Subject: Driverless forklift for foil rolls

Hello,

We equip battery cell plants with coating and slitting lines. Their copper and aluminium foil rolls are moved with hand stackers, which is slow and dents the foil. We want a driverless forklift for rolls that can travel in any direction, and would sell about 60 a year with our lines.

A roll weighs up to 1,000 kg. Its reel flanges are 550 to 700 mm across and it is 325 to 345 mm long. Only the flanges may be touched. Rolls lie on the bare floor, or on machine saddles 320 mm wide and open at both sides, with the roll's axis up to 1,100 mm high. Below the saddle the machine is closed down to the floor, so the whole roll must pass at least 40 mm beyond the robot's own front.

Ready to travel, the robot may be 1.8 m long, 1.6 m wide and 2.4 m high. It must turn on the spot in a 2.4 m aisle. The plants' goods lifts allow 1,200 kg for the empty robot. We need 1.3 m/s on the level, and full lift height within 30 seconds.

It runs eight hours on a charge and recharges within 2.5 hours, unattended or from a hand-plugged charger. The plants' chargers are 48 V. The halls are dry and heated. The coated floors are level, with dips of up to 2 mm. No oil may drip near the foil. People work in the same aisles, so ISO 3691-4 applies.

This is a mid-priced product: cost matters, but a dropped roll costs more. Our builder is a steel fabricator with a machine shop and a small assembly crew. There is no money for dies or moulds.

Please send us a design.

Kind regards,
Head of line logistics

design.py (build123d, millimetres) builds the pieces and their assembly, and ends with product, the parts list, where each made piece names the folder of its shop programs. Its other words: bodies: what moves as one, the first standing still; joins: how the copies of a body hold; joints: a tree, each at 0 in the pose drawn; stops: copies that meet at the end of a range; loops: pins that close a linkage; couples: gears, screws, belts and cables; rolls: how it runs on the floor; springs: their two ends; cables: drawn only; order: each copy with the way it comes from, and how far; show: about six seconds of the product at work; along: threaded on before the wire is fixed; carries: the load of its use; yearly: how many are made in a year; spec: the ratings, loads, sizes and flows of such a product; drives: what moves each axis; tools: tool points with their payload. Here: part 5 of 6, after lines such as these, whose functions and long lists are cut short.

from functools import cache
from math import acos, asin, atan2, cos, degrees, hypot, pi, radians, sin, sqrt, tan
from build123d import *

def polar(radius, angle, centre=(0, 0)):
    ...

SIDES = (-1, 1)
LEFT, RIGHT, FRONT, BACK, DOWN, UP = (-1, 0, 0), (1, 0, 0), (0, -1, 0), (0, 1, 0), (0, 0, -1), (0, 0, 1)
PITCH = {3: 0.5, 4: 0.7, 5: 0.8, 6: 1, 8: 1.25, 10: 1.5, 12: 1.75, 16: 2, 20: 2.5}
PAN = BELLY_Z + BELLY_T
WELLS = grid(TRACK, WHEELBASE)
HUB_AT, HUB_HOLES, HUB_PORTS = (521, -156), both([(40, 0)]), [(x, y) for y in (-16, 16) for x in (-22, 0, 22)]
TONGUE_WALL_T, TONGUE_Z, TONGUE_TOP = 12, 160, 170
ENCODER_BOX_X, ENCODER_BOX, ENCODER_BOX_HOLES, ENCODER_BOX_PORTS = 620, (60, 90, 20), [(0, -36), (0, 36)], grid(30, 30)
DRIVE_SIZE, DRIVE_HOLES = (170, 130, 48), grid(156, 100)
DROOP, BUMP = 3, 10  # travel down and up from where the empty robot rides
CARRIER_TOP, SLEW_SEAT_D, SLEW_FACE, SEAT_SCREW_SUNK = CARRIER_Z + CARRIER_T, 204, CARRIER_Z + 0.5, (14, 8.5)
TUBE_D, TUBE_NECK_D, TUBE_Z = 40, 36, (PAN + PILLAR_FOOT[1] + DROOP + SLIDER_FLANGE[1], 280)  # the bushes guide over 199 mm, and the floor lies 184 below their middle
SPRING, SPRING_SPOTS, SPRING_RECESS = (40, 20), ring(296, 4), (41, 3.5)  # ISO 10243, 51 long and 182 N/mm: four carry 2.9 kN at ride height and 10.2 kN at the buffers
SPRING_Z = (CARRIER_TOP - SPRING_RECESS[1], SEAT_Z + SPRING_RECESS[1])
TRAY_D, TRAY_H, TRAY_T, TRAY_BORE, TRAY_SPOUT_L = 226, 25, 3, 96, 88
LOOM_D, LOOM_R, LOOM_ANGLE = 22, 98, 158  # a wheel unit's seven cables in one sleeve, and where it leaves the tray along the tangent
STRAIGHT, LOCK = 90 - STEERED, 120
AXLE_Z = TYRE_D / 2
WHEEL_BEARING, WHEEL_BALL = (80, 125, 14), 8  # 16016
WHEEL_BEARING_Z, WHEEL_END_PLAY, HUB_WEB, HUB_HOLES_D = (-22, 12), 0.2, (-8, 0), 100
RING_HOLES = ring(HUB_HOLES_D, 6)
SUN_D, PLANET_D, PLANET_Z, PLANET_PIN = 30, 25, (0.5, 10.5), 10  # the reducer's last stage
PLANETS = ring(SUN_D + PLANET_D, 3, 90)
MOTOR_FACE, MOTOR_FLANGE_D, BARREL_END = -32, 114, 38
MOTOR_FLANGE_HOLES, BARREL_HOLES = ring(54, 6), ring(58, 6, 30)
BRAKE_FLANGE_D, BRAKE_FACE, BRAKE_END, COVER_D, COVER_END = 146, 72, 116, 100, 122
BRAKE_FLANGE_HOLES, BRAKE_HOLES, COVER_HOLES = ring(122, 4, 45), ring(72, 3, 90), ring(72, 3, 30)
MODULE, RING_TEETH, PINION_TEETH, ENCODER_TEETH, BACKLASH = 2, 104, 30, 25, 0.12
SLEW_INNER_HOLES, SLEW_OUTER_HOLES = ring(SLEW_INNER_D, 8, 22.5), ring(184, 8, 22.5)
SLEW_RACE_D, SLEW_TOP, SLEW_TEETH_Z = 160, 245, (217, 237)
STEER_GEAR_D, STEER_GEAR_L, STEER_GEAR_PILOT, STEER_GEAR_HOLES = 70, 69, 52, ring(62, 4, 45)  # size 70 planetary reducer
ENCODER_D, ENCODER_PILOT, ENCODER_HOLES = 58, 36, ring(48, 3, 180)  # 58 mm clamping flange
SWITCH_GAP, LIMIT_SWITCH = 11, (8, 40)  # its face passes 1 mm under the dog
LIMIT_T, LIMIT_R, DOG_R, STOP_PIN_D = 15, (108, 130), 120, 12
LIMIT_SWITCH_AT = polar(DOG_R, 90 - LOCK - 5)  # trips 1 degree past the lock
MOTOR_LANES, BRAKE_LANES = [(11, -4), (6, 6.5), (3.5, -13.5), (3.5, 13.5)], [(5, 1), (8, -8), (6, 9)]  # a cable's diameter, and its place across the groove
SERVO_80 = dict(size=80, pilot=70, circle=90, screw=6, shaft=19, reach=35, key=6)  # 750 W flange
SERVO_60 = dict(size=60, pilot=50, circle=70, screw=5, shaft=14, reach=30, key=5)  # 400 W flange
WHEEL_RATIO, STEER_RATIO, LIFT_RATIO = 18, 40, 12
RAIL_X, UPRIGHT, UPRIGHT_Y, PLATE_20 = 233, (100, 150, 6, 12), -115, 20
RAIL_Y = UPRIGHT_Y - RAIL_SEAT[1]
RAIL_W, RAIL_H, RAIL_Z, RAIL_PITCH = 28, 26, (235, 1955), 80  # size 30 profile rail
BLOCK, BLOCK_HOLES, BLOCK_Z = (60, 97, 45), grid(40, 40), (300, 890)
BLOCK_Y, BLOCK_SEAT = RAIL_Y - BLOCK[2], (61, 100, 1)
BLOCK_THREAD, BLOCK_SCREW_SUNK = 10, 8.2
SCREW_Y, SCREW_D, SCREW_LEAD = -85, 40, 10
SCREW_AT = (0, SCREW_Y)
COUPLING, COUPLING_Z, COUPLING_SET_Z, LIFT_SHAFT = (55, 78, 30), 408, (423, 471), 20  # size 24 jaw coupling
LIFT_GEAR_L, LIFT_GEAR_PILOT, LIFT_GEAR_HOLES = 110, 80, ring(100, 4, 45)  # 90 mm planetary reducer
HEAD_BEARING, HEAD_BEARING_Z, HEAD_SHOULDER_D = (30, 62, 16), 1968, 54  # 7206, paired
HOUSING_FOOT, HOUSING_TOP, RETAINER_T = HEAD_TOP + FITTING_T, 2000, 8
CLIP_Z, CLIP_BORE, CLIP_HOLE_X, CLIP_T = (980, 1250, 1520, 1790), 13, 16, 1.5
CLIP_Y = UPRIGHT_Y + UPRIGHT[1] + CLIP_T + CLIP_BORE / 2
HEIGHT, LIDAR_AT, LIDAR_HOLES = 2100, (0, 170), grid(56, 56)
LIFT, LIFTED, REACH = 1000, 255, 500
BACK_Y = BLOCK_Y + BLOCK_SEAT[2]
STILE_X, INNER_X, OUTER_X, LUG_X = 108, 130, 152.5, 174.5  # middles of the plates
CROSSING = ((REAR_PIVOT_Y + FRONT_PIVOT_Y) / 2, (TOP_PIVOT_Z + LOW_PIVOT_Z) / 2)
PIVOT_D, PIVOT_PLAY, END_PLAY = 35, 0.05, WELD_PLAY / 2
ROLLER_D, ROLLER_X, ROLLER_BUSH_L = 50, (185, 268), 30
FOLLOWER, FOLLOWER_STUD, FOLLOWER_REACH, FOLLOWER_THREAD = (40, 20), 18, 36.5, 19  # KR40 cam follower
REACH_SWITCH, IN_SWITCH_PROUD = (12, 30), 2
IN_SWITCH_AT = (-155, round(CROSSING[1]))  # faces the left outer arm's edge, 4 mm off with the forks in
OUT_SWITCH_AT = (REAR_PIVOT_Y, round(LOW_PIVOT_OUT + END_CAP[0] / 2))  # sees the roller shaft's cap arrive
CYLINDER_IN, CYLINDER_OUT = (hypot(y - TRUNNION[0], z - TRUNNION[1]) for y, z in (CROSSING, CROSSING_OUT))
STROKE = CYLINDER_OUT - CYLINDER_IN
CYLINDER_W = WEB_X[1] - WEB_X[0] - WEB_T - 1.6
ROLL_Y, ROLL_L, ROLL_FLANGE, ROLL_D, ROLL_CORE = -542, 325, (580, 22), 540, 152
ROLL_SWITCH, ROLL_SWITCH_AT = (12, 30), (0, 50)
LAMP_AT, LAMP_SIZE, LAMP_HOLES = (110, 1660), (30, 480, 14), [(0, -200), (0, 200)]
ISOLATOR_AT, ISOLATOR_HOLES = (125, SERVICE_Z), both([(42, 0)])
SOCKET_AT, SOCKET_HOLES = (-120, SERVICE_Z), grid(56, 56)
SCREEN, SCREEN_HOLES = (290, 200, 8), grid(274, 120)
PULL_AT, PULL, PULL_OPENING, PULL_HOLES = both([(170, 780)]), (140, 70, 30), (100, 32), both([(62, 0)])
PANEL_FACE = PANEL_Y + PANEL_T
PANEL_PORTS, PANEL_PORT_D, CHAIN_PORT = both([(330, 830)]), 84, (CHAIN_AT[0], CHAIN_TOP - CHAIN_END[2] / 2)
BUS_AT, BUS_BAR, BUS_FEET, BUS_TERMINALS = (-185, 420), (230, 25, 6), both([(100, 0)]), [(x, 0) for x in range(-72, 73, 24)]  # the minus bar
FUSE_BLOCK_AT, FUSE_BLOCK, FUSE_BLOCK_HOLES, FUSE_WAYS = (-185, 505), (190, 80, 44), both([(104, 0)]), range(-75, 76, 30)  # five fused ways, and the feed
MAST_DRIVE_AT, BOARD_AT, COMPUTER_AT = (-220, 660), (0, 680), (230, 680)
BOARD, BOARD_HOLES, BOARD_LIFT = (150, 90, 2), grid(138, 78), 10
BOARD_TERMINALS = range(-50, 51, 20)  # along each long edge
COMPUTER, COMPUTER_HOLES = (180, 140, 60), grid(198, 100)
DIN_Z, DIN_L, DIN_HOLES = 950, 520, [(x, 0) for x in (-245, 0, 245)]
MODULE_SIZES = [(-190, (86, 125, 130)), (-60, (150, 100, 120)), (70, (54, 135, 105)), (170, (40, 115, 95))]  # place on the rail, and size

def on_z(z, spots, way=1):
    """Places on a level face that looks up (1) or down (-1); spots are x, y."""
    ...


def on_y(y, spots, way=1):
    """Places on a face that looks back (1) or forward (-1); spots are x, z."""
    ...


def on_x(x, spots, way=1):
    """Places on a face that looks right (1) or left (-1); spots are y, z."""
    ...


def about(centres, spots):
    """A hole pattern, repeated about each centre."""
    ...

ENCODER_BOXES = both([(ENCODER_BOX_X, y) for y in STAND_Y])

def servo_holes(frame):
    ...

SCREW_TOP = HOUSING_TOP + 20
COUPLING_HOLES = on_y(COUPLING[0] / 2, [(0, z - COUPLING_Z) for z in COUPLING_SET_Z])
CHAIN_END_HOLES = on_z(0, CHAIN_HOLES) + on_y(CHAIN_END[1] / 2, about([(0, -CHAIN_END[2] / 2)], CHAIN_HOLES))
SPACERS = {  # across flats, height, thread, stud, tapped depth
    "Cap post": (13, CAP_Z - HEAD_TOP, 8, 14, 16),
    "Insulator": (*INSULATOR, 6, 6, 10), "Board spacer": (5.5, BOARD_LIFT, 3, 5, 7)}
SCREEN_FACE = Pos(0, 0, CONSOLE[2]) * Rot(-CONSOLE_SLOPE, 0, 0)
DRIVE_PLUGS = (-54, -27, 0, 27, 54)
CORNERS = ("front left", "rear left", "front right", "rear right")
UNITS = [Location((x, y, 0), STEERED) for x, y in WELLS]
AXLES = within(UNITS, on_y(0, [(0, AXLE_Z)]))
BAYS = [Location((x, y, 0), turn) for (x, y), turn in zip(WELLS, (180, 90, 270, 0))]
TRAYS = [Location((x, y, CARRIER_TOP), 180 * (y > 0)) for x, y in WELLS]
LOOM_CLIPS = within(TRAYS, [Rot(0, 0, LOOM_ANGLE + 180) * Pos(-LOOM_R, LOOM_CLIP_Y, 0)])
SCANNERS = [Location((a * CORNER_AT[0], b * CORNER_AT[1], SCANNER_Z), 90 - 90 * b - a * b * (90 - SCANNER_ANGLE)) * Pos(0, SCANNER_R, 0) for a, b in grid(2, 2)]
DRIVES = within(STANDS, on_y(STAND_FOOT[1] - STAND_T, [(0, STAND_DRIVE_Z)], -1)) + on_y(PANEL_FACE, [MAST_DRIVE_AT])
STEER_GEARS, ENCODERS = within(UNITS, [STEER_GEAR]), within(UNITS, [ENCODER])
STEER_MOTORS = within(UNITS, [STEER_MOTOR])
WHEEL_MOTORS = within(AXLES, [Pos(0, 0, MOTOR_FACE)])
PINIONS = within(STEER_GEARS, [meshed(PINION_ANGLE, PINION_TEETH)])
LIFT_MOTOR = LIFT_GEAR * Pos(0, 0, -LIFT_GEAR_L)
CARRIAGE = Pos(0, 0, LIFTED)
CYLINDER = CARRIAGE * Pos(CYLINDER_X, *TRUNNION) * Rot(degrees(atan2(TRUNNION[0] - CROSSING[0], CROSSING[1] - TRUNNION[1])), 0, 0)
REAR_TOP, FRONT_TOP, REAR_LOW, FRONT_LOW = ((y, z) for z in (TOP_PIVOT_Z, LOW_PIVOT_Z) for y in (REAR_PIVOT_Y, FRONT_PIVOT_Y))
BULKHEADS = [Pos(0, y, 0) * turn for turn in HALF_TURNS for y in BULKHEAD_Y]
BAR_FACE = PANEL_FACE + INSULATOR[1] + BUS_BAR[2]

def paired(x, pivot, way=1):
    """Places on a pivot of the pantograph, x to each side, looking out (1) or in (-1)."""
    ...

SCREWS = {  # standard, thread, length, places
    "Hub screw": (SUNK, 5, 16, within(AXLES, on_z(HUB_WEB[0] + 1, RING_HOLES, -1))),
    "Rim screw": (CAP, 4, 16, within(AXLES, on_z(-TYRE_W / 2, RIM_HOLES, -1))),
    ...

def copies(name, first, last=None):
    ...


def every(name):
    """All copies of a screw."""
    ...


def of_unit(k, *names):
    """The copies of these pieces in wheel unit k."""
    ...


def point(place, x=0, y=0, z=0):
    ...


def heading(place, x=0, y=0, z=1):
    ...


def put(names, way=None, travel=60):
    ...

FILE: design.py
def steered_in(names, *moves):
    return {"put": [names] if isinstance(names, str) else names, "path": list(moves)}


def driven_home(*names):
    """Steps that drive these screws, each along its own axis."""
    ways = {}
    for copy in [copy for name in names for copy in (every(name) if name in SCREWS else [name])]:
        name, _, number = copy.rpartition("-")
        _, _, length, places = SCREWS[name]
        ways.setdefault((tuple(heading(places[int(number) - 1])), length), []).append(copy)
    return [put(found, way, length + 20) for (way, length), found in ways.items()]


def washed(name, *which):
    """The same for screws with a washer, which goes on first."""
    steps = driven_home(*(which or [name]))
    return [{**step, "put": [copy.replace("screw", "washer") for copy in step["put"]]} for step in steps] + steps


def group(name, steps, way, travel, first=None):
    """Built aside and put in; first is a short move that clears its seat."""
    return [{"group": name, "steps": steps}, steered_in("@" + name, first, [travel * v for v in way]) if first else put("@" + name, way, travel)]


def made(material, finish):
    return {"material": material, "finish": finish}


def bought(name, finish, grams, threads=(), material="steel"):
    return {"bought": name, "finish": finish, "material": material, "grams": grams, **({"threads": list(threads)} if threads else {})}


def spacer(name):
    _, height, d, stud, depth = SPACERS[name]
    return thread(ORIGIN, d, stud, True) + thread(on_z(height, [(0, 0)]), d, depth)


def thread(places, d, depth, male=False, pitch=None):
    return [{"male": male, "d": d, "pitch": pitch or PITCH[d], "from": point(p), "to": point(p, z=-depth)} for p in places]


S235, S355, DC01, C45, CRMO = "mild steel S235", "structural steel S355", "steel DC01", "steel C45", "alloy steel 42CrMo4"
ALU, ALU_SHEET, POM, SHAFTING = "aluminium 6061-T6", "aluminium 5052-H32", "acetal (POM)", "hardened shaft steel"
PALE, WHITE, GREY, DARK, BLACK, ORANGE = "#e7e8ed paint", "#f4f4f4 paint", "#575a5c paint", "#303032 paint", "#1b1b1b paint", "#e8802f paint"
ORIGIN = on_z(0, [(0, 0)])
HUB_REDUCER, SLEWING_RING = "planetary hub reducer 18:1, turning ring, 130 N m", "four-point slewing bearing, sealed, module 2 x 104"
WHEEL_SERVO, STEER_SERVO = "servo motor 48 V 750 W 2.39 N m with sine-cosine safety encoder", "servo motor 48 V 400 W 1.27 N m with encoder"
LIFT_SERVO, WHEEL_BRAKE = "servo motor 48 V 750 W 2.39 N m with brake and absolute encoder", "spring-applied brake 24 V 20 W 4 N m"
STEER_REDUCER, LIFT_REDUCER = "planetary reducer 70, 40:1, 40 N m, 64 N m peak, taper roller output bearings for 2.8 kN radial", "planetary reducer 90, 12:1, 110 N m"
WHEEL_BALLS = "ball bearing 16016-2RS C3"
STEER_ENCODER, BALL_SCREW = "multi-turn absolute safety encoder 58, CANopen Safety, 24 V", "ball screw 40 x 10 with wipers and safety nut, ends machined"
LINEAR_GUIDE, CAM_FOLLOWER = "profile rail guide 30", "cam follower KR40"
CYLINDER_UNIT = "electric cylinder 48 V 400 W, 8 kN, stroke 250, with brake and encoder"
PANEL_THREAD = thread(ORIGIN, 22, 14, True, 1.5)

MADE = {
    "Belly plate": made(S235, PALE), "Tongue nose": made(S235, GREY), "Tongue top": made(S235, GREY), "Tongue wall": made(S235, GREY),
    **{name: made(S235, GREY) for name in ("Spine wall", "Bulkhead", "Skirt", "Rear wall", "Front wall", "Cross wall", "Mast seat", "Battery rail", "Battery hold down", "Lidar pad", "Rear hatch",
                                           "Outer ledge", "Inner ledge", "Pillar foot")},
    **{name: made(S355, GREY) for name in ("Wheel seat", "Wheel carrier", "Guide tube")},
    "Guide pillar": made(SHAFTING, "steel"), "Slider bush": made("phosphor bronze", "bronze"), "Cable tray": made("PA12", "black plastic"),
    "Deck": made(S235, WHITE), "Cabinet sill": made(S235, WHITE), "Drive stand": made(S235, GREY), "Camera cup": made(ALU, "#313134 anodised aluminium"),
    "Charge block": made("phenolic laminate", "#3a2a20 plastic"), "Charge pad": made("copper", "copper"), "Charge post": made("copper", "copper"),
    "Cradle": made(S355, DARK), "Cradle liner": made(POM, "white plastic"), "Roll guide": made(ALU, "anodised aluminium"),
    "Tyre": made("rubber", "#e8802f rubber"), "Wheel rim": made(S355, "blackened steel"), "Wheel hub": made(S355, "blackened steel"), "Motor flange": made(C45, "blackened steel"),
    "Wheel bracket": made("aluminium 7075-T6", "aluminium"), "Brake flange": made(ALU, ORANGE), "Brake cover": made(ALU, "#1b1b1b anodised aluminium"),
    "Swivel flange": made(S355, GREY), "Steer plate": made(S355, WHITE), "Cable bush": made(POM, "black plastic"),
    "Pinion": made("case-hardening steel 16MnCr5", "steel"), "Encoder gear": made(POM, "white plastic"), "Limit plate": made(S355, "zinc steel"),
    "Gear guard": made("PA12", "black plastic"),
    **{name: made(S355, DARK) for name in ("Mast foot", "Upright", "Mast gusset", "Rail seat", "Mast bridge", "Mast head", "Carriage plate", "Carriage web", "Nut shelf",
                                           "Track cheek", "Track foot", "Pivot lug", "Track keeper", "Cable arm")},
    "Bearing housing": made(C45, "blackened steel"), "Bearing retainer": made(S235, "zinc steel"), "Lantern": made(ALU, "aluminium"),
    "Fitting ring": made(S235, "steel"), "Nut ring": made(S235, "steel"),
    "Wear plate": made("wear steel 450 HB", "blackened steel"),
    **{name: made(S355, GREY) for name in ("Inner arm", "Outer arm", "Tie tube", "Fork bar", "Stile", "Stile tie", "Fork hook")},
    "Fork": made(CRMO, GREY), "Left fork": made(CRMO, GREY), "Sleeve": made(S235, "zinc steel"), "End cap": made(C45, "zinc steel"),
    **{name: made(SHAFTING, "steel") for name in ("Roller shaft", "Lug shaft", "Arm shaft")}, "Track roller": made(CRMO, "blackened steel"),
    "Frame hoop": made(S235, GREY), "Frame post": made(S235, GREY), "Cabinet shell": made(DC01, WHITE), "Rear door": made(DC01, WHITE), "Service panel": made(DC01, GREY),
    "Cabinet lid": made(ALU_SHEET, GREY), "Mast cover": made(ALU_SHEET, WHITE), "Mast cap": made(ALU, GREY), "Console hood": made(DC01, DARK), "Console cheek": made(ALU, DARK),
    "Electrical panel": made(ALU, "aluminium"), "Bus bar": made("copper", "copper"), "Supply board": made("FR4", "green plastic"),
}

BOUGHT = {
    **{f"{side} bumper": bought(f"safety edge 60 x 30, 24 V, on carrier rail, {side.lower()}", "#5a5a5e rubber", 3200, material="rubber EPDM") for side in ("Left", "Right")},
    "Tongue edge": bought("safety edge 60 x 30, 24 V, on carrier rail, 320 long", "#5a5a5e rubber", 400, material="rubber EPDM"),
    "Wall grommet": bought("grommet 84 x 10", "black rubber", 25, material="rubber"), "Panel grommet": bought("grommet 84 x 6", "black rubber", 20, material="rubber"),
    "Tongue grommet": bought("grommet 40 x 10", "black rubber", 12, material="rubber"),
    "Chain end": bought("end bracket of a harnessed cable chain, with its plugs", "black plastic", 120, thread(CHAIN_END_HOLES, 5, 12), "PA6-GF30"),
    "Notch trim": bought("clip-on edge trim with steel core for 10 mm plate, cut to length", "black rubber", 20, material="rubber EPDM"),
    **{f"{name} cable grip": bought("split cable grommet and cord grip 34 x 16 for " + ", ".join(str(d) for d, _ in lanes) + " mm", "black rubber", 5, material="rubber NBR")
       for name, lanes in (("Motor", MOTOR_LANES), ("Brake", BRAKE_LANES))},
    "Cable clip": bought("P-clip 13 mm for M5", "black plastic", 2, material="PA6"), "Loom clip": bought("lined P-clip 22 mm for M5", "zinc steel", 12),
    "Wheel spring": bought("die spring ISO 10243, medium load, 40 x 51, 182 N/mm, deflects 19 mm", "#2c4a92 paint", 170, material="spring steel"),
    "Wheel buffer": bought("polyurethane buffer 40 x 30, 90 Shore A, M8 stud", "#b5452b rubber", 70, thread(ORIGIN, 8, 12, True), "rubber"),
    "Wiper": bought("wiper ring 20 x 26 x 4", "black rubber", 2, material="rubber NBR"),
    "Charge block nut": {"bought": "ISO7040 M6"}, "Door nut": {"bought": "DIN1587 M5"},
    "Door pull": bought("recessed pull 140 x 70, screwed on from the front", "black plastic", 70, thread(on_z(0, PULL_HOLES, -1), 4, 10), "PA6-GF30"),
    **{name + " washer": {"bought": f"ISO7089 M{SCREWS[name + ' screw'][1]}"} for name in ("Guard", "Tray", "Charge pad", "Charge lug", "Charge block", "Guide", "Lamp")},
    "Servo drive": bought("two-axis servo drive 48 V, 2 x 30 A, 60 A peak, with CAN in and out, safe torque off and brake outputs", "#303032 paint", 1100, material="aluminium"),
    "Sensor hub": bought("sensor hub 24 V for Ethernet and safety signals, six M12 ports", "black plastic", 220, material="PA6"),
    "Safety lidar": bought("safety lidar 24 V 4 W, 270 degrees", "black plastic", 250, material="PC"),
    "Encoder box": bought("junction box 24 V for two safety encoders, with outputs to a drive and to a safety controller", "#e8c020 plastic", 150, material="PA6"),
    "Roll switch": bought("diffuse light switch M12 x 30, range 100 mm, 24 V", "stainless steel", 22, thread(ORIGIN, *ROLL_SWITCH, True, 1)),
    "Tip sensor": bought("diffuse light switch 8 x 8 x 40, range 150 mm, 24 V", "stainless steel", 12),
    "Roll sensor": bought("laser distance sensor, 1.2 m, 24 V", "black plastic", 30, material="ABS"),
    "Fork distributor": bought("sensor distributor 24 V, four M8 ports", "black plastic", 60, material="PA6"),
    "Load sensor": bought("bolt-on strain sensor with amplifier, two channels, 24 V", "stainless steel", 150),
    "Navigation lidar": bought("3D lidar 24 V 10 W", DARK, 800, thread(on_z(0, LIDAR_HOLES, -1), 5, 10), "aluminium"),
    "Floor camera": bought("code-reading camera with ring light 24 V 6 W", "#313134 paint", 200, material="aluminium"),
    "Ring light": bought("code-reading camera with ring light 24 V 6 W", "#d9683c plastic", 20, material="PC"),
    "Battery": bought("LiFePO4 battery 48 V 100 Ah with protection, thermistors, charge port and sunk finger-proof sockets", "#2c4a72 paint", 55000),
    "Wheel bearing inner": bought(WHEEL_BALLS, "steel", 260), "Wheel bearing outer": bought(WHEEL_BALLS, "steel", 350),
    "Hub reducer carrier": bought(HUB_REDUCER, "steel", 1700, thread(on_z(WHEEL_BEARING_Z[0], MOTOR_FLANGE_HOLES, -1), 6, 16) + thread(on_z(BARREL_END, BARREL_HOLES), 8, 16)),
    "Hub reducer ring": bought(HUB_REDUCER, "steel", 600, thread(on_z(HUB_WEB[1], RING_HOLES, -1), 5, 11)),
    "Hub reducer sun": bought(HUB_REDUCER, "steel", 360), "Hub reducer planet": bought(HUB_REDUCER, "steel", 32),
    "Wheel motor": bought(WHEEL_SERVO, BLACK, 1900), "Wheel rotor": bought(WHEEL_SERVO, "steel", 700),
    "Wheel brake": bought(WHEEL_BRAKE, "zinc steel", 1200, thread(on_z(BRAKE_END, COVER_HOLES), 4, 10)), "Brake disc": bought(WHEEL_BRAKE, "steel", 120),
    "Bracket dowel": {"bought": "ISO2338 6x20"}, "Stop pin": {"bought": "ISO2338 12x36"}, "Mast dowel": {"bought": "ISO2338 12x32"},
    "Slewing inner ring": bought(SLEWING_RING, "blackened steel", 4000), "Slewing gear ring": bought(SLEWING_RING, "blackened steel", 3100, thread(on_z(SLEW_FACE, SLEW_OUTER_HOLES), 8, 18)),
    "Steer reducer": bought(STEER_REDUCER, BLACK, 1150, thread(on_z(0, STEER_GEAR_HOLES), 5, 12) + thread(on_z(-STEER_GEAR_L, servo_holes(SERVO_60), -1), 5, 14)),
    "Steer reducer sun": bought(STEER_REDUCER, "steel", 130), "Steer reducer shaft": bought(STEER_REDUCER, "steel", 220, thread(on_z(33.5, [(0, 0)]), 5, 13)),
    "Steer motor": bought(STEER_SERVO, BLACK, 1000), "Steer rotor": bought(STEER_SERVO, "steel", 350),
    "Pinion washer": bought("washer 5.3 x 20 x 2", "zinc steel", 5),
    "Steer encoder": bought(STEER_ENCODER, BLACK, 330, thread(on_z(0, ENCODER_HOLES), 4, 9), "aluminium"), "Encoder shaft": bought(STEER_ENCODER, "steel", 30),
    "Steer limit switch": bought("inductive switch M8 x 40, range 2 mm, 24 V", "stainless steel", 14, thread(ORIGIN, *LIMIT_SWITCH, True, 1)),
    "Reach switch": bought("inductive safety switch M12 x 30, range 6 mm, two channels, 24 V", "stainless steel", 22, thread(ORIGIN, *REACH_SWITCH, True, 1)),
    **dict.fromkeys(("Reach switch nut", "Roll switch nut"), bought("thin nut M12 x 1", "stainless steel", 4, thread(on_z(4, [(0, 0)]), 12, 4, pitch=1))),
    "Switch nut": bought("thin nut M8 x 1", "stainless steel", 3, thread(on_z(4, [(0, 0)]), 8, 4, pitch=1)), "Lead bush": bought("cable grommet 8 x 5", "black rubber", 1, material="rubber"),
    "Lift rail": bought(LINEAR_GUIDE, "steel", 7700), "Guide block": bought(LINEAR_GUIDE, "steel", 880, thread(on_y(BLOCK_Y, BLOCK_HOLES, -1), 8, BLOCK_THREAD)),
    "Ball screw": bought(BALL_SCREW, "steel", 14000, thread(on_z(SCREW_TOP, [(0, 0)]), 30, SCREW_TOP - HOUSING_TOP + 1, True, 1.5)), "Ball nut": bought(BALL_SCREW, "steel", 2000),
    "Head bearing inner": bought("angular contact bearing 7206 B-2RS", "steel", 80), "Head bearing outer": bought("angular contact bearing 7206 B-2RS", "steel", 120),
    "Locknut": bought("self-locking bearing nut M30 x 1.5", "blackened steel", 140, thread(on_z(18, [(0, 0)]), 30, 18, pitch=1.5)),
    "Foot bearing inner": bought("ball bearing 6205-2RS", "steel", 55), "Foot bearing outer": bought("ball bearing 6205-2RS", "steel", 75),
    "Wave washer": bought("wave spring washer 51 x 44 x 0.5, 7 high", "blackened steel", 2),
    "Coupling": bought("jaw coupling 55 x 78, keyed, 60 N m, 120 N m peak", "aluminium", 400, thread(COUPLING_HOLES, 6, (COUPLING[0] - LIFT_SHAFT) / 2), "aluminium"),
    "Lift reducer": bought(LIFT_REDUCER, "aluminium", 2300, thread(on_z(-LIFT_GEAR_L, servo_holes(SERVO_80), -1), 6, 14)),
    "Lift reducer sun": bought(LIFT_REDUCER, "steel", 280), "Lift reducer shaft": bought(LIFT_REDUCER, "steel", 700),
    "Lift motor": bought(LIFT_SERVO, BLACK, 2600), "Lift rotor": bought(LIFT_SERVO, "steel", 900),
    "Buffer": bought("rubber buffer 40 x 40, M8 stud", "black rubber", 80, thread(ORIGIN, 8, 12, True), "rubber NR"),
    "Lift switch": bought("inductive safety switch 40 x 40, range 15 mm, two channels, 24 V", "#e8b820 plastic", 110, material="PA6"),
    "Wire encoder": bought("draw-wire safety encoder 600 mm, CANopen Safety, 24 V", BLACK, 350, material="aluminium"),
    "Reach cylinder": bought(CYLINDER_UNIT, "aluminium", 6500, thread([on_x(side * CYLINDER_W / 2, [(0, 0)], side)[0] for side in SIDES], 16, 17), "aluminium"),
    "Reach rod": bought(CYLINDER_UNIT, "chrome", 2000),
    "Trunnion pin": bought("trunnion pin 20 x 16 with M16 stud", "blackened steel", 60, thread(ORIGIN, 16, 16, True)),
    "Roller bush": bought("wrapped plain bush 35 x 39 x 30, PTFE-lined", "steel", 52), "Pivot bush": bought("flanged plain bush 35 x 39 x 16, PTFE-lined", "steel", 36),
    "Eye bush": bought("wrapped plain bush 35 x 39 x 20, PTFE-lined", "steel", 35), "Shim": bought("shim ring DIN 988 35 x 45, 0.5 to 2 thick", "steel", 10),
    "Follower stud": bought(CAM_FOLLOWER, "steel", 160, thread(on_z(FOLLOWER_THREAD - FOLLOWER_REACH, [(0, 0)]), FOLLOWER_STUD, FOLLOWER_THREAD, True, 1.5)),
    "Follower ring": bought(CAM_FOLLOWER, "steel", 90),
    "Follower nut": bought("self-locking nut M18 x 1.5", "zinc steel", 45, thread(on_z(15, [(0, 0)]), FOLLOWER_STUD, 15, pitch=1.5)),
    "Reel": {**bought("roll of film on a flanged reel", "#4a3524 paint", 9000, material="plywood"), "prop": True},
    "Wound film": {**bought("roll of film on a flanged reel", "#c4c4c2 plastic", 52000, material="PP"), "prop": True},
    "Cap post": bought("hexagon spacer M8 x 45", "zinc steel", 50, spacer("Cap post")),
    "Signal lamp": bought("LED signal bar 24 V 6 W", "#3fa7e0 plastic", 220, thread(on_z(0, LAMP_HOLES, -1), 4, 11.5), "PC"),
    "Screen": bought("touch screen 10 inch 24 V 10 W", "black plastic", 1100, thread(on_z(0, SCREEN_HOLES, -1), 4, 7), "PC"),
    "Stop button": bought("emergency stop button 22 mm, two channels 24 V", "#c0281e plastic", 60, PANEL_THREAD, "PA6"),
    "Start button": bought("start button 22 mm 24 V", "#2e9e4f plastic", 40, PANEL_THREAD, "PA6"),
    "Brake release switch": bought("key switch 22 mm 24 V, spring return", "black plastic", 55, PANEL_THREAD, "PA6"),
    "Antenna": bought("Wi-Fi antenna 22 mm", "black plastic", 70, PANEL_THREAD, "ABS"),
    "Pendant socket": bought("socket 22 mm for the manual controller", "black plastic", 45, PANEL_THREAD, "PA6"),
    "Speaker": bought("voice speaker 24 V 5 W, 22 mm stem", "black plastic", 160, PANEL_THREAD, "ABS"),
    "Panel nut": bought("panel nut M22 x 1.5", "black plastic", 3, thread(on_z(6, [(0, 0)]), 22, 6, pitch=1.5), "PA6"),
    "Fan": bought("fan 120 mm 24 V 4 W", "black plastic", 180, material="PBT-GF30"),
    "Finger guard": bought("wire finger guard 120 mm", "chrome", 45), "Guard nut": {"bought": "ISO10511 M4"},
    "Isolator": bought("battery isolator switch 48 V 250 A", "#c0281e plastic", 600, thread(on_z(0, ISOLATOR_HOLES, -1), 5, 10), "PA6"),
    "Charge socket": bought("charging socket 48 V 80 A with pilot contacts", "black plastic", 200, thread(on_z(0, SOCKET_HOLES, -1), 4, 8), "PA6"),
    "Main fuse": bought("fuse 200 A 80 V in covered holder", "black plastic", 180, material="PA6"),
    "Control fuse": bought("fuse 30 A 80 V in covered holder", "black plastic", 60, material="PA6"), "Charge fuse": bought("fuse 80 A 80 V in covered holder", "black plastic", 60, material="PA6"),
    "Fuse block": bought("fuse block with five fuses 60 A 80 V, covered", "black plastic", 450, material="PA6"),
    "Contactor": bought("contactor 48 V 200 A with precharge, coil 24 V 2 W", "black plastic", 450, material="PA6"),
    "Insulator": bought("bus bar insulator M6 x 30", "#a03020 plastic", 40, spacer("Insulator"), "bakelite"),
    "Vehicle controller": bought("fanless computer 24 V 45 W with CAN and Ethernet", "#303032 paint", 1800, material="aluminium"),
    "Board spacer": bought("hexagon spacer M3 x 10", "brass", 2, spacer("Board spacer"), "brass"),
    "DIN rail": bought("DIN rail 35 x 7.5", "zinc steel", 170),
    "Converter": bought("DC converter 48 V to 24 V 20 A, rail clip", "aluminium", 1400, material="aluminium"),
    "Safety controller": bought("modular safety controller 24 V 12 W with safe speed and position inputs for nine encoders, rail clip", "#e8c020 plastic", 800, material="PA6"),
    "Ethernet switch": bought("Ethernet switch 24 V 6 W, ten ports, two with PoE, rail clip", "#303032 paint", 600, material="aluminium"),
    "Radio": bought("Wi-Fi 5 client 24 V 6 W, rail clip", "#2c4a72 paint", 400, material="aluminium"),
}

pieces = {name: {"folder": name.lower().replace(" ", "_"), **entry} for name, entry in MADE.items()}
pieces["Dark steer plate"] = {**pieces["Steer plate"], "finish": GREY}
pieces["Limit plate"]["threads"] = thread(on_z(LIMIT_T / 2, [LIMIT_SWITCH_AT]), 8, LIMIT_T, pitch=1)
pieces["Tongue top"]["threads"] = thread(on_z(TONGUE_TOP, about([(0, ROLL_Y)], [ROLL_SWITCH_AT])), ROLL_SWITCH[0], TONGUE_TOP - TONGUE_Z, pitch=1)
pieces["Track cheek"]["threads"] = thread(on_x(PLATE_20 / 2, [OUT_SWITCH_AT]), REACH_SWITCH[0], PLATE_20, pitch=1)
pieces["Carriage plate"]["threads"] = thread(on_y(BACK_Y, [IN_SWITCH_AT]), REACH_SWITCH[0], PLATE_20, pitch=1)
pieces.update(BOUGHT)
pieces.update({name: {"bought": f"{standard} M{d}x{length}"} for name, (standard, d, length, _) in SCREWS.items()})

bodies, joints, stops, springs, couples, drives, joins, order = {"frame": ["Belly plate-1"]}, [], [], [], [], [], [], []


def hinge(name, on, place, moving, **more):
    """A body, and the hinge on which it turns about the z axis of that place."""
    bodies[name] = moving
    joints.append({"name": name, "type": "hinge", "on": on, "moves": name, "at": point(place), "axis": heading(place), **more})


def join(kind, ones, others):
    joins.extend([a, b, kind] for a in ([ones] if isinstance(ones, str) else ones) for b in ([others] if isinstance(others, str) else others))


# Chassis: MIG fillet welds
join("weld", "Belly plate-1", copies("Spine wall", 1, 2) + copies("Bulkhead", 1, 6) + copies("Skirt", 1, 2) + copies("Tongue wall", 1, 2) + copies("Battery rail", 1, 2)
     + copies("Lidar pad", 1, 4) + copies("Pillar foot", 1, 8) + ["Rear wall-1", "Front wall-1", "Cross wall-1", "Tongue nose-1"])
join("weld", copies("Tongue wall", 1, 2), ["Tongue nose-1", "Tongue top-1", "Front wall-1", "Cross wall-1", "Mast seat-1"])
join("weld", copies("Spine wall", 1, 2), ["Front wall-1", "Cross wall-1", "Rear wall-1", "Mast seat-1"])
join("weld", "Mast seat-1", ["Front wall-1", "Cross wall-1"])
join("weld", "Tongue top-1", "Front wall-1")
for side in (0, 1):
    join("weld", [f"Spine wall-{side + 1}", f"Skirt-{side + 1}"], copies("Bulkhead", 3 * side + 1, 3 * side + 3))
    join("weld", f"Skirt-{side + 1}", [f"Spine wall-{side + 1}", *copies("Outer ledge", 2 * side + 1, 2 * side + 2)])
    join("weld", f"Inner ledge-{2 * side + 1}", [f"Spine wall-{side + 1}", f"Bulkhead-{3 * side + 1}"])
    join("weld", f"Inner ledge-{2 * side + 2}", [f"Spine wall-{side + 1}", f"Bulkhead-{3 * side + 3}"])
    join("weld", f"Battery rail-{side + 1}", ["Rear wall-1", f"Battery hold down-{side + 1}"])
join("press", "Mast seat-1", copies("Mast dowel", 1, 2))
for k in range(len(BULKHEADS)):
    join("clamp", f"Bulkhead-{k + 1}", f"Notch trim-{k + 1}")
order += [put("Belly plate-1"), put(copies("Tongue wall", 1, 2) + copies("Battery rail", 1, 2) + copies("Lidar pad", 1, 4) + copies("Pillar foot", 1, 8), UP, 200),
          put(["Front wall-1", "Cross wall-1", "Tongue nose-1", *copies("Battery hold down", 1, 2)], UP, 200),
          put(copies("Spine wall", 1, 2) + ["Tongue top-1"], UP, 300), put(["Rear wall-1", "Mast seat-1"], UP, 300),
          put(copies("Bulkhead", 1, 3), LEFT, 400), put(copies("Bulkhead", 4, 6), RIGHT, 400), put("Skirt-1", LEFT, 450), put("Skirt-2", RIGHT, 450),
          put(copies("Outer ledge", 1, 4) + copies("Inner ledge", 1, 4), UP, 100), put(copies("Mast dowel", 1, 2), UP, 150)]

for k, corner in enumerate(CORNERS):
    steer, wheel, rotor, pinion, steer_rotor, encoder = (f"{corner} {part}" for part in ("steering", "wheel", "wheel rotor", "pinion", "steer rotor", "encoder"))
    mine = lambda *names: of_unit(k, *names)
    inner, outer = mine("Wheel bearing inner"), mine("Wheel bearing outer")
    sprung, bushes, wipers = corner + " suspension", mine("Slider bush"), mine("Wiper")
    bodies[sprung] = mine("Wheel carrier", "Guide tube", "Slider bush", "Wiper", "Wheel buffer", "Slewing gear ring", "Seat screw", "Steering dog",
                          "Cable tray", "Tray washer", "Tray screw", "Loom clip", "Loom clip screw")
    joints.append({"name": sprung, "type": "slide", "on": "frame", "moves": sprung, "at": [*WELLS[k], sum(TUBE_Z) / 2], "axis": UP, "range": [-DROOP, BUMP]})
    stops += [{"joint": sprung, "at": BUMP, "between": [mine("Wheel buffer")[0], *mine("Wheel seat")]}, {"joint": sprung, "at": -DROOP, "between": [bushes[0], mine("Pillar foot")[0]]}]
    springs += [{"copy": copy, "from": ["frame", point(BAYS[k], *spot, SPRING_Z[1])], "to": [sprung, point(BAYS[k], *spot, SPRING_Z[0])]} for copy, spot in zip(mine("Wheel spring"), SPRING_SPOTS)]
    hinge(steer, sprung, UNITS[k] * Pos(0, 0, sum(SLEW_TEETH_Z) / 2), mine(
        "Steer plate", "Slewing inner ring", "Cable bush", "Swivel flange", "Wheel bracket", "Bracket dowel", "Hub reducer carrier", "Wheel bearing inner", "Motor flange", "Wheel motor",
        "Brake flange", "Wheel brake", "Brake cover", "Steer reducer", "Steer motor", "Steer encoder", "Limit plate", "Stop pin", "Steer limit switch", "Switch nut", "Lead bush", "Motor flange screw",
        "Motor cable grip", "Brake cable grip", "Gear guard", "Guard washer", "Guard screw",
        "Wheel motor screw", "Axle screw", "Brake flange screw", "Brake screw", "Brake cover screw", "Bracket screw", "Slewing screw", "Steer gear screw", "Steer motor screw",
        "Encoder screw", "Limit plate screw"), range=[STRAIGHT - LOCK, STRAIGHT + LOCK])
    hinge(wheel, steer, AXLES[k], mine("Wheel hub", "Wheel rim", "Tyre", "Hub reducer ring", "Wheel bearing outer", "Hub screw", "Rim screw"))
    hinge(rotor, steer, WHEEL_MOTORS[k], mine("Wheel rotor", "Hub reducer sun", "Brake disc"))
    hinge(pinion, steer, PINIONS[k], mine("Steer reducer shaft", "Pinion", "Pinion washer", "Pinion screw"))
    hinge(steer_rotor, steer, STEER_MOTORS[k], mine("Steer rotor", "Steer reducer sun"))
    hinge(encoder, steer, ENCODERS[k], mine("Encoder shaft", "Encoder gear", "Encoder set screw"))
    planets, last_stage = mine("Hub reducer planet"), WHEEL_BEARING[0] / PLANET_D
    for n, place in enumerate(on_z(sum(PLANET_Z) / 2, PLANETS)):
        hinge(f"{corner} planet {n + 1}", steer, AXLES[k] * place, [planets[n]])
        couples.append({"follows": f"{corner} planet {n + 1}", "drive": wheel, "ratio": last_stage, "between": [planets[n], *mine("Hub reducer ring")], "unit": True})
    couples += [{"follows": rotor, "drive": f"{corner} planet 1", "ratio": -WHEEL_RATIO / last_stage, "between": [*mine("Hub reducer sun"), planets[0]], "unit": True},
                {"follows": pinion, "drive": steer, "ratio": RING_TEETH / PINION_TEETH, "between": mine("Pinion", "Slewing gear ring")},
                {"follows": steer_rotor, "drive": pinion, "ratio": STEER_RATIO, "between": mine("Steer reducer sun", "Steer reducer shaft"), "unit": True},
                {"follows": encoder, "drive": steer, "ratio": RING_TEETH / ENCODER_TEETH, "between": mine("Encoder gear", "Slewing gear ring")}]
    drives += [{"joint": wheel, "by": mine("Wheel motor", "Wheel rotor"), "rated": 40, "peak": 120, "speed": round(degrees(1500 / AXLE_Z)), "brake": True},  # 2.39 N m x 18 x 0.94; 1.5 m/s
               {"joint": steer, "by": mine("Steer motor", "Steer rotor"), "rated": 134, "peak": 215, "speed": 60}]  # the reducer's 40 and 64 N m x 104 / 30 x 0.97
    join("overmould", mine("Tyre"), mine("Wheel rim"))  # the tread is built up on the rim, and bonds to it as it cures
    join("press", mine("Wheel hub"), outer)
    join("press", mine("Wheel seat"), mine("Guide pillar"))
    join("weld", mine("Wheel carrier"), mine("Guide tube"))
    for tube, bush, wiper in zip(2 * mine("Guide tube"), bushes, wipers):
        join("press", bush, [tube, wiper])
    join("press", mine("Wheel bracket"), mine("Bracket dowel"))
    for plate, pin in zip(mine("Limit plate"), mine("Stop pin")):
        join("press", plate, pin)
    brake_side, motor_side = heading(AXLES[k]), heading(AXLES[k], z=-1)
    fasten = lambda *names: driven_home(*mine(*names))
    order += group(sprung, [put(mine("Wheel carrier")), put(mine("Guide tube"), DOWN, 40), put(bushes[:2], DOWN, 40), put(bushes[2:], UP, 40),
                            put(wipers[:2], DOWN, 20), put(wipers[2:] + mine("Wheel buffer"), UP, 30), *fasten("Steering dog")], UP, 300)
    order += group(corner + " unit", [
        put(mine("Hub reducer carrier", "Hub reducer ring", "Hub reducer planet", "Hub reducer sun")),
        put(mine("Wheel hub"), motor_side, 80), *fasten("Hub screw"),
        put([inner[0], outer[0]], motor_side, 40), put([inner[1], outer[1]], brake_side, 100),
        put(mine("Motor flange"), motor_side, 30), *fasten("Motor flange screw"),
        *group(wheel, [put(mine("Wheel rim")), put(mine("Tyre"), motor_side, 70)], motor_side, 80), *fasten("Rim screw"),
        put(mine("Wheel motor", "Wheel rotor"), motor_side, 50), *fasten("Wheel motor screw"),
        put(mine("Wheel bracket"), brake_side, 90), *fasten("Axle screw"), put(mine("Brake flange"), brake_side, 60), *fasten("Brake flange screw"),
        put(mine("Wheel brake", "Brake disc"), brake_side, 40), *fasten("Brake screw"), put(mine("Brake cover"), brake_side, 60), *fasten("Brake cover screw"),
        put(mine("Lead bush"), UP, 20),
        put(mine("Bracket dowel"), UP, 30), put(mine("Swivel flange"), UP, 30), *fasten("Bracket screw"), put(mine("Motor cable grip", "Brake cable grip"), UP, 30),
        *group(steer, [
            put(mine("Steer plate")), put(mine("Steer reducer", "Steer reducer sun", "Steer reducer shaft"), DOWN, 50), *fasten("Steer gear screw"),
            put(mine("Steer motor", "Steer rotor"), DOWN, 50), *fasten("Steer motor screw"),
            put(mine("Steer encoder", "Encoder shaft"), DOWN, 50), *fasten("Encoder screw"),
            put(mine("Pinion", "Encoder gear", "Limit plate"), UP, 50), put(mine("Pinion washer", "Stop pin", "Steer limit switch"), UP, 60),
            *fasten("Pinion screw", "Encoder set screw", "Limit plate screw"), put(mine("Switch nut", "Gear guard"), UP, 40),
            *washed("Guard screw", *mine("Guard screw"))], UP, 200),
        put(mine("Cable bush"), UP, 40), put(mine("Slewing inner ring", "Slewing gear ring"), UP, 60), *fasten("Slewing screw")], DOWN, 260)
    order += [*fasten("Seat screw"), put(mine("Cable tray"), UP, 80), *washed("Tray screw", *mine("Tray screw")), put(mine("Loom clip", "Wheel spring"), UP, 80), *fasten("Loom clip screw"),
              *group(corner + " seat", [put(mine("Wheel seat")), put(mine("Guide pillar"), UP, 280)], UP, 280), *fasten("Seat bolt")]

# Under the decks, and on the tongue
order += [*[put(f"Safety lidar-{k + 1}", heading(place, 0, 1, 0), 70) for k, place in enumerate(SCANNERS)], put("Tongue grommet-1", BACK, 40),
          put(copies("Drive stand", 1, 4) + copies("Sensor hub", 1, 2) + copies("Encoder box", 1, 4) + ["Camera cup-1", "Cradle-1"], UP, 320),
          put(copies("Notch trim", 1, 6) + ["Roll switch-1"], UP, 80),
          *driven_home("Safety lidar screw", "Stand screw", "Sensor hub screw", "Encoder box screw", "Camera cup screw", "Cradle screw"),
          put(["Floor camera-1", "Ring light-1"], UP, 300), put(copies("Servo drive", 1, 4) + copies("Cradle liner", 1, 2) + copies("Roll guide", 1, 2) + ["Roll switch nut-1"], UP, 300),
          *driven_home("Camera screw", "Liner screw", *copies("Drive screw", 1, 16)), *washed("Guide screw"), put("Wall grommet-1", RIGHT, 40), put("Wall grommet-2", LEFT, 40)]

# Lift
bodies["lift"] = ["Carriage plate-1", "Nut shelf-1", "Ball nut-1", "Wire encoder-1", "Lug shaft-1", "Cable arm-1", "Chain end-1", "Nut ring-1", *copies("Chain screw", 1, 2),
                  *copies("Carriage web", 1, 4), *copies("Guide block", 1, 4),
                  *[copy for name in ("Track cheek", "Track foot", "Pivot lug", "Wear plate", "Track keeper", "Reach switch", "Reach switch nut", "Eye bush") for copy in copies(name, 1, 2)],
                  *[copy for name in ("Buffer", "Sleeve", "Shim", "End cap", "Shaft screw") for copy in copies(name, 3, 4)],
                  *[copy for name in ("Block screw", "Wear plate screw", "Keeper screw", "Nut screw", "Wire encoder screw") for copy in every(name)]]
joints.append({"name": "lift", "type": "slide", "on": "frame", "moves": "lift", "at": [0, RAIL_Y - RAIL_H / 2, LIFTED + sum(BLOCK_Z) / 2], "axis": UP, "range": [-LIFTED, LIFT - LIFTED],
               "after": {"reach": STROKE}})  # with the forks in it has the same travel, and leaves the roll in the cradle on its way down
hinge("lift screw", "frame", Pos(*SCREW_AT, HEAD_BEARING_Z), ["Ball screw-1", "Locknut-1", "Coupling-1", "Lift reducer shaft-1", "Foot bearing inner-1",
                                                              *copies("Head bearing inner", 1, 2), *every("Coupling screw")])
hinge("lift rotor", "frame", LIFT_MOTOR, ["Lift rotor-1", "Lift reducer sun-1"])
couples += [{"follows": "lift screw", "drive": "lift", "ratio": -360 / SCREW_LEAD, "between": ["Ball screw-1", "Ball nut-1"], "unit": True},
            {"follows": "lift rotor", "drive": "lift screw", "ratio": LIFT_RATIO, "between": ["Lift reducer sun-1", "Lift reducer shaft-1"], "unit": True}]
# 2.39 N m x 12 x 0.82 on a 10 mm lead. The drive limits the peak, below the 17 kN that tip the robot at full reach.
drives.append({"joint": "lift", "by": ["Lift motor-1", "Lift rotor-1"], "rated": 14700, "peak": 16000, "speed": 41, "brake": True})

# Reach: the cylinder pushes the crossing of the arms; their lower ends roll in the two carriages
hinge("inner arms", "lift", paired(0, REAR_TOP)[1], ["Tie tube-1", "Arm shaft-1", *[copy for name in ("Inner arm", "Pivot bush", "Follower stud", "Follower nut") for copy in copies(name, 1, 2)],
                                                     *copies("End cap", 5, 6), *copies("Shaft screw", 5, 6), *copies("Shim", 7, 8)])
hinge("outer arms", "inner arms", paired(0, CROSSING)[1], ["Roller shaft-1", *copies("Pivot bush", 3, 6), *every("Shaft set screw"),
                                                            *[copy for name in ("Outer arm", "Sleeve", "Shim", "End cap", "Shaft screw") for copy in copies(name, 1, 2)]])
BLADES = ["Left fork-1", "Fork-1"]
hinge("forks", "outer arms", paired(0, FRONT_TOP)[1], ["Fork bar-1", "Stile tie-1", "Arm shaft-2", "Reel-1", "Wound film-1", *copies("Stile", 1, 2), *BLADES, *copies("Fork hook", 1, 4),
                                                       *copies("Sleeve", 5, 6), *copies("End cap", 7, 8), *copies("Shaft screw", 7, 8), *copies("Eye bush", 3, 4), *copies("Shim", 5, 6),
                                                       *copies("Shim", 9, 10), *copies("Tip sensor", 1, 2), *copies("Roll sensor", 1, 2), "Fork distributor-1",
                                                       *[copy for name in ("Fork screw", "Tip sensor screw", "Roll sensor screw", "Distributor screw") for copy in every(name)]])
for k, side in enumerate(("left", "right")):
    hinge(side + " track roller", "outer arms", paired(sum(ROLLER_X) / 2, REAR_LOW)[k], copies("Track roller", k + 1) + copies("Roller bush", 2 * k + 1, 2 * k + 2))
    hinge(side + " follower", "inner arms", paired(STILE_X, FRONT_LOW)[k], copies("Follower ring", k + 1))
    join("press", f"Track roller-{k + 1}", copies("Roller bush", 2 * k + 1, 2 * k + 2))
    join("press", f"Inner arm-{k + 1}", f"Pivot bush-{k + 1}")
    join("press", f"Outer arm-{k + 1}", [f"Pivot bush-{k + 3}", f"Pivot bush-{k + 5}"])
    join("press", f"Pivot lug-{k + 1}", f"Eye bush-{k + 1}")
    join("press", f"Stile-{k + 1}", f"Eye bush-{k + 3}")
    join("press", f"Head bearing inner-{k + 1}", "Ball screw-1")
    join("weld", f"Upright-{k + 1}", ["Mast foot-1", "Mast bridge-1", "Mast head-1", f"Mast gusset-{k + 1}", *copies("Rail seat", 2 * k + 1, 2 * k + 2)])
    join("weld", f"Mast gusset-{k + 1}", "Mast foot-1")
    join("weld", f"Track cheek-{k + 1}", f"Track foot-{k + 1}")
    join("weld", BLADES[k], copies("Fork hook", 2 * k + 1, 2 * k + 2))
hinge("cylinder", "lift", CYLINDER * Rot(0, 90, 0), ["Reach cylinder-1", *copies("Trunnion pin", 1, 2)])
bodies["reach"] = ["Reach rod-1"]
joints.append({"name": "reach", "type": "slide", "on": "cylinder", "moves": "reach", "at": point(CYLINDER), "axis": heading(CYLINDER), "range": [0, STROKE],
               "after": {"lift": 100}})  # only a roll must first clear the cradle; empty forks reach at any height
drives.append({"joint": "reach", "by": ["Reach cylinder-1", "Reach rod-1"], "rated": 8000, "peak": 12000, "speed": 15, "brake": True})

loops = [{"between": ["reach", "inner arms"], "at": point(CYLINDER, z=CYLINDER_IN), "axis": RIGHT},
         {"between": ["lift", "right track roller"], "type": "slot", "along": UP, "at": point(paired(sum(ROLLER_X) / 2, REAR_LOW)[1]), "axis": RIGHT},
         {"between": ["forks", "right follower"], "type": "slot", "along": UP, "at": point(paired(STILE_X, FRONT_LOW)[1]), "axis": RIGHT}]
join("weld", "Carriage plate-1", ["Nut shelf-1", *copies("Carriage web", 1, 4), *copies("Track cheek", 1, 2), *copies("Track foot", 1, 2), *copies("Pivot lug", 1, 2)])
join("weld", "Nut shelf-1", copies("Carriage web", 1, 4))
join("weld", "Cable arm-1", ["Carriage plate-1", "Carriage web-1", "Carriage web-3"])
join("weld", "Tie tube-1", copies("Inner arm", 1, 2))
join("weld", copies("Stile", 1, 2), ["Fork bar-1", "Stile tie-1"])
join("press", "Foot bearing inner-1", "Ball screw-1")
join("rests", "Reel-1", BLADES)


def from_both_sides(name, first, travel, way=1):
    return [put(f"{name}-{first + k}", (side * way, 0, 0), travel) for k, side in enumerate(SIDES)]


def capped(first):
    return from_both_sides("End cap", first, 20) + driven_home(*copies("Shaft screw", first, first + 1))


order += group("mast", [
    put("Mast foot-1"), put(copies("Upright", 1, 2), UP, 50), put(copies("Mast gusset", 1, 2) + ["Mast bridge-1"], BACK, 300), put(copies("Rail seat", 1, 4), FRONT, 60), put("Mast head-1", UP, 50),
    put(copies("Lift rail", 1, 2), FRONT, 60), *driven_home("Rail screw"), put(copies("Guide block", 1, 4), UP, 1600),
    put(copies("Cable clip", 1, 2 * len(CLIP_Z)), BACK, 30), *driven_home("Clip screw"),
    put(copies("Lift switch", 1, 2), RIGHT, 30), put("Lift switch-3", LEFT, 30),
    put(copies("Lift switch screw", 1, 4), RIGHT, 100), put(copies("Lift switch screw", 5, 6), LEFT, 100), put(copies("Buffer", 1, 2), UP, 30),
    *group("lift carriage", [
        put("Carriage plate-1"), put(copies("Carriage web", 1, 4), BACK, 50), put(["Nut shelf-1", "Cable arm-1"], BACK, 200),
        put(copies("Track cheek", 1, 2) + copies("Pivot lug", 1, 2), FRONT, 50), put(copies("Track foot", 1, 2), DOWN, 50), *from_both_sides("Eye bush", 1, 30),
        put("Chain end-1", DOWN, 20), *driven_home(*copies("Chain screw", 1, 2)), put(copies("Buffer", 3, 4), UP, 30),
        put("Reach switch-1", BACK, 40), put("Reach switch nut-1", BACK, 20), put("Reach switch-2", LEFT, 40), put("Reach switch nut-2", LEFT, 20),
        put(["Reach cylinder-1", "Reach rod-1"], heading(CYLINDER, z=-1), 350), *from_both_sides("Trunnion pin", 1, 36)], FRONT, 500),
    *driven_home("Block screw"), put(copies("Wear plate", 1, 2), FRONT, 120), *driven_home("Wear plate screw"),
    put("Nut ring-1", BACK, 300), put(["Ball screw-1", "Ball nut-1"], DOWN, 1850), *driven_home("Nut screw"), put(["Fitting ring-1", "Load sensor-1"], UP, 80), put("Bearing housing-1", UP, 80),
    put(["Head bearing inner-1", "Head bearing outer-1"], UP, 70), put(["Head bearing inner-2", "Head bearing outer-2"], UP, 60),
    put(["Bearing retainer-1", "Locknut-1"], UP, 40), *driven_home("Head screw", "Load sensor screw"),
    put(["Foot bearing inner-1", "Foot bearing outer-1"], DOWN, 320), *group("lantern", [put("Lantern-1"), put(["Wave washer-1", "Fitting ring-2"], UP, 40)], DOWN, 320),
    steered_in(every("Lantern screw"), (0, 0, 50), (0, 400, 0)), put("Coupling-1", DOWN, 300),
    put(["Lift reducer-1", "Lift reducer sun-1", "Lift reducer shaft-1"], DOWN, 250), put(every("Coupling screw"), BACK, 200),
    *[steered_in(copies("Lift gear screw", first, first + 1), (0, 0, -25), (0, way, 0)) for first, way in ((1, 400), (3, -150))],
    put(["Lift motor-1", "Lift rotor-1"], DOWN, 130), *driven_home("Lift motor screw"),
    *group("outer arms", [
        put("Roller shaft-1"),
        *[step for k, side in enumerate(SIDES) for step in group(f"outer arm {k + 1}", [put(f"Outer arm-{k + 1}"), put([f"Pivot bush-{k + 3}", f"Pivot bush-{k + 5}"], (-side, 0, 0), 30)], (side, 0, 0), 150)],
        *from_both_sides("Shim", 1, 120), *from_both_sides("Sleeve", 1, 120),
        *[step for k, side in enumerate(SIDES) for step in group(f"track roller {k + 1}", [
            put(f"Track roller-{k + 1}"), put(f"Roller bush-{2 * k + 1}", (-side, 0, 0), 40), put(f"Roller bush-{2 * k + 2}", (side, 0, 0), 40)], (side, 0, 0), 100)],
        *capped(1), *driven_home("Shaft set screw")], FRONT, 150),
    put(copies("Track keeper", 1, 2), FRONT, 60), *driven_home("Keeper screw"),
    *group("inner arms", [put("Tie tube-1"), *from_both_sides("Inner arm", 1, 30), *from_both_sides("Pivot bush", 1, 30)], UP, 800),
    put(copies("Sleeve", 3, 4), UP, 80), put(copies("Shim", 3, 4), UP, 80), put("Lug shaft-1", RIGHT, 500), *capped(3),
    put("Arm shaft-1", RIGHT, 480), *from_both_sides("Shim", 7, 20), *capped(5),
    put("Wire encoder-1", FRONT, 150), *driven_home("Wire encoder screw"),
    *group("fork carriage", [put("Fork bar-1"), put(copies("Stile", 1, 2), UP, 450), put("Stile tie-1", FRONT, 50), *from_both_sides("Eye bush", 3, 30),
                             put("Fork distributor-1", BACK, 50), *driven_home("Distributor screw")], FRONT, 150),
    put(copies("Sleeve", 5, 6), UP, 80), put(copies("Shim", 5, 6), UP, 80), put("Arm shaft-2", RIGHT, 480), *from_both_sides("Shim", 9, 20), *capped(7),
    put(["Follower stud-1", "Follower ring-1"], RIGHT, 60), put(["Follower stud-2", "Follower ring-2"], LEFT, 60),
    *[steered_in(f"Follower nut-{k + 1}", (side * 24, 0, 0), (0, 0, 150), (0, -300, 0)) for k, side in enumerate(SIDES)],
    *[step for k, side in enumerate(SIDES) for step in group(f"fork {k + 1}", [
        put(BLADES[k]), put(copies("Fork hook", 2 * k + 1, 2 * k + 2), BACK, 30), put(f"Tip sensor-{k + 1}", (side, 0, 0), 30), put(f"Roll sensor-{k + 1}", (-side, 0, 0), 30),
        *driven_home(*every("Tip sensor screw")[k::2], *every("Roll sensor screw")[k::2])], (side, 0, 0), 140)],
    *driven_home("Fork screw")], UP, 400)
order.append(steered_in(every("Mast bolt"), (0, 0, 200), (0, 600, 0)))

# Decks, cabinet and covers
MODULES = ["Converter-1", "Safety controller-1", "Ethernet switch-1", "Radio-1"]
join("weld", copies("Frame hoop", 1, 2), copies("Frame post", 1, 6))
join("clamp", "DIN rail-1", MODULES)
order += [put("Battery-1", BACK, 400), *driven_home("Battery screw"),
          put(copies("Cabinet sill", 1, 2), UP, 60), *driven_home("Sill screw"),
          *group("cabinet frame", [put("Frame hoop-1"), put(copies("Frame post", 1, 6), UP, 50), put("Frame hoop-2", UP, 50)], UP, 1750), *driven_home("Frame screw"),
          *group("electrical panel", [
              put("Electrical panel-1"), put(["Main fuse-1", "Control fuse-1", "Charge fuse-1", "Fuse block-1", "Vehicle controller-1", "Servo drive-5", "DIN rail-1", *copies("Contactor", 1, 4),
                                              *copies("Insulator", 1, 2), *copies("Board spacer", 1, 4), *copies("Panel grommet", 1, 2)], BACK, 40),
              *driven_home("Device screw", "DIN rail screw", *copies("Drive screw", 17, 20)), *[put(module, RIGHT, 500) for module in MODULES],
              put(["Bus bar-1", "Supply board-1"], BACK, 130),
              *driven_home("Bus bar screw", "Terminal screw", "Board screw")], RIGHT, 950, (0, 12, 0)), *driven_home("Panel screw"),
          put("Chain end-2", UP, 150), *driven_home(*copies("Chain screw", 3, 4)),
          *group("hatch", [
              put("Charge block-1"), put(copies("Charge pad", 1, 2), BACK, 20), *washed("Charge pad screw"), put(copies("Charge post", 1, 2), FRONT, 30), *washed("Charge lug screw"),
              put("Rear hatch-1", BACK, 60), *driven_home("Charge block screw"), put(copies("Charge block washer", 1, 4), FRONT, 20), put(copies("Charge block nut", 1, 4), FRONT, 20)], BACK, 60), *driven_home("Hatch screw"),
          *[step for k, side in enumerate(SIDES) for step in group(f"cabinet side {k + 1}", [
              put(f"Cabinet shell-{k + 1}"), put(f"Stop button-{k + 1}", (side, 0, 0), 50), put(f"Panel nut-{k + 1}", (-side, 0, 0), 50)], (side, 0, 0), 420)],
          *driven_home("Shell screw"),
          *group("lid", [
              put("Cabinet lid-1"), put(["Stop button-3", "Start button-1", "Brake release switch-1", *copies("Antenna", 1, 2)], UP, 50), put(copies("Panel nut", 5, 9), DOWN, 50),
              *group("console", [put("Console hood-1"), put("Screen-1", heading(SCREEN_FACE), 50), *driven_home("Screen screw"),
                                 *from_both_sides("Console cheek", 1, 30), *driven_home("Hood screw")], UP, 40),
              *driven_home("Console screw")], UP, 1000), *driven_home("Lid screw"),
          *group("service panel", [
              put("Service panel-1"), put(["Pendant socket-1", "Speaker-1"], BACK, 50), put(["Fan-1", "Isolator-1", "Charge socket-1", *copies("Panel nut", 3, 4)], FRONT, 50),
              put("Finger guard-1", FRONT, 20), *driven_home("Fan screw", "Socket screw", "Isolator screw"), put(copies("Guard nut", 1, 4), FRONT, 20)], BACK, 120),
          *driven_home("Service panel screw", "Door stud"), *group("door", [put("Rear door-1"), put(copies("Door pull", 1, 2), FRONT, 20), *driven_home("Pull screw")], BACK, 60),
          put(copies("Door nut", 1, 2), BACK, 20), *driven_home("Door screw"),
          *[step for k in range(2) for step in group(f"deck {k + 1}", [put(f"Deck-{k + 1}"), put(f"Stop button-{k + 4}", UP, 50), put(f"Panel nut-{k + 10}", DOWN, 50)], UP, 60)],
          *driven_home("Deck screw"),
          *group("mast cover", [put("Mast cover-1"), *from_both_sides("Signal lamp", 1, 20), *washed("Lamp screw")], UP, 950), put(copies("Cap post", 1, 4), UP, 80),
          *group("mast cap", [put("Mast cap-1"), put("Navigation lidar-1", UP, 20), *driven_home("Lidar screw")], UP, 40), *driven_home("Cap screw", "Mast cover screw"),
          put("Left bumper-1", LEFT, 750), put("Right bumper-1", RIGHT, 750), put("Tongue edge-1", FRONT, 60), *driven_home("Bumper screw"), put(["Reel-1", "Wound film-1"], UP, 1000)]

# ---- Cables. Lugs, plugs and the ties that bind the looms every 150 mm are left out

RED, BLUE, POWER, SIGNAL, SAFETY, NETWORK, CAN = "#b3261e rubber", "#1f3f8f rubber", "black rubber", "#55585c rubber", "#d9b310 rubber", "#2e7d4f rubber", "#5b3a8c rubber"


def route(d, *corners, body="frame", place=Pos(0, 0, 0)):
    """Points of a cable on one body: straight runs between the corners, bent at five diameters where there is room."""
    spots = [(place * Pos(corner)).position for corner in corners]
    legs = [b - a for a, b in zip(spots, spots[1:])]
    room = [leg.length * (0.9 if k in (0, len(legs) - 1) else 0.5) for k, leg in enumerate(legs)]
    found = [(spots[0], legs[0])]
    for k, (before, after) in enumerate(zip(legs, legs[1:])):
        cut = min(5 * d * tan(radians(before.get_angle(after)) / 2), room[k], room[k + 1])
        found += [(spots[k + 1] - before.normalized() * cut, before), (spots[k + 1] + after.normalized() * cut, after)]
    found.append((spots[-1], legs[-1]))
    return [[body, [round(v, 2) for v in spot], [round(v, 4) for v in way.normalized()]]
            for k, (spot, way) in enumerate(found) if k == 0 or (spot - found[k - 1][0]).length > 0.5]


def cable(d, finish, *corners, after=()):
    cables.append({"d": d, "finish": finish, "through": [*after, *route(d, *corners)]})


def arriving(end, way, run):
    """The last two corners of a cable whose terminal faces that way."""
    return [tuple(Vector(end) + Vector(way) * run), tuple(end)]


def leaving(end, way, run):
    return arriving(end, way, run)[::-1]


def plug(drive, n, across=0):
    """A drive's plugs: supply, control, sensors and two for motors. At the wheels they count from the robot's middle."""
    way = -1 if drive < len(WELLS) and WELLS[drive][0] * WELLS[drive][1] < 0 else 1
    return point(DRIVES[drive], way * (DRIVE_PLUGS[n] + across), DRIVE_SIZE[1] / 2 + 12, 22)


def plus(n, lane):
    """Up behind the panel, and onto a fused way of the fuse block, or its feed (5)."""
    return arriving((FUSE_BLOCK_AT[0] + FUSE_WAYS[n], PANEL_FACE + FUSE_BLOCK[2], FUSE_BLOCK_AT[1] + 12 - FUSE_BLOCK[1] / 2), BACK, lane - PANEL_FACE - FUSE_BLOCK[2])


def minus(n, lane):
    """The same, onto a terminal of the minus bar."""
    return arriving((BUS_AT[0] + BUS_TERMINALS[n][0], BAR_FACE + 6, BUS_AT[1]), BACK, lane - BAR_FACE - 6)


def hub(side, n, run):
    x, y = HUB_PORTS[n]
    return arriving((side * (HUB_AT[0] + x), HUB_AT[1] + y, PAN + 30), UP, run)


def encoder_box(k, n, run):
    """Its ports: traction and steering encoder on the wheel's side, and the leads to drive and safety controller."""
    (x, y), (across, along) = ENCODER_BOXES[k], ENCODER_BOX_PORTS[(3, 1, 2, 0)[n]]
    return arriving((x * (1 + across / abs(x)), y * (1 + along / abs(y)), PAN + ENCODER_BOX[2] + 10), UP, run)


def spiral(k, riser, out, up):
    """A cable at that place in a wheel unit's loom, from the bore to the clip. The loom's 600 mm of slack lie clockwise on the tray's floor, and wind in to 0.6 of its radius as the unit steers."""
    level, start, bend = TRAY_T + LOOM_D / 2 + up, LOOM_ANGLE + 350, 38
    over, outward, onward = Vector(*riser[:2], CARRIER_TOP + level), *(Vector(heading(TRAYS[k], *polar(1, start - turn), 0)) for turn in (0, 90))
    found = [(over + outward * bend, outward), (over + outward * 2 * bend + onward * bend, onward)]
    found += [(point(TRAYS[k], *polar(LOOM_R + out, angle), level), heading(TRAYS[k], *polar(1, angle - 90), 0)) for angle in range(start - 80, LOOM_ANGLE - 1, -45)]
    found.append((point(LOOM_CLIPS[k], -out, 0, CLIP_T + LOOM_D / 2 + up), heading(LOOM_CLIPS[k], 0, 1, 0)))
    return [[CORNERS[k] + " suspension", [round(v, 2) for v in spot], [round(v, 4) for v in way]] for spot, way in found]


def over_shaft(body, x, pivot, *angles, way=1):
    """Points of a cable that bends round a shaft of the pantograph."""
    return [[body, point(CARRIAGE, x, *polar(PIVOT_D / 2 + 8, angle, pivot)), [0, *[round(v, 4) for v in polar(way, angle + 90)]]] for angle in angles]


def module(k, x, y, way, run=60):
    """Into the top (1) or underside (-1) of a module on the rail."""
    at_x, (_, h, _) = MODULE_SIZES[k]
    return arriving((at_x + x, PANEL_FACE + y, DIN_Z + way * h / 2), (0, 0, way), run)


def board(n, way, run=60):
    """Into a terminal on the supply board's upper (1) or lower (-1) edge."""
    return arriving((BOARD_AT[0] - BOARD_TERMINALS[n], PANEL_FACE + BOARD_LIFT + BOARD[2] + 4, BOARD_AT[1] + way * (BOARD[1] / 2 - 2)), (0, 0, way), run)


def computer(x, way, run=50):
    return arriving((COMPUTER_AT[0] + x, PANEL_FACE + 26, COMPUTER_AT[1] + way * COMPUTER[1] / 2), (0, 0, way), run)


def through_port(side, x, z, behind=380):
    """Through a grommet of the electrical panel, from the mast's side."""
    return [(side * PANEL_PORTS[1][0] + x, y, PANEL_PORTS[1][1] + z) for y in (255, behind)]


def clipped(side, x, top, y=0):
    """Down through the clips on the back of an upright."""
    return [(side * (RAIL_X + x), CLIP_Y + y, z) for z in (top, CLIP_Z[0] - 60)]


def tail(device, run):
    return leaving(point(device, z=-40), heading(device, z=-1), run)
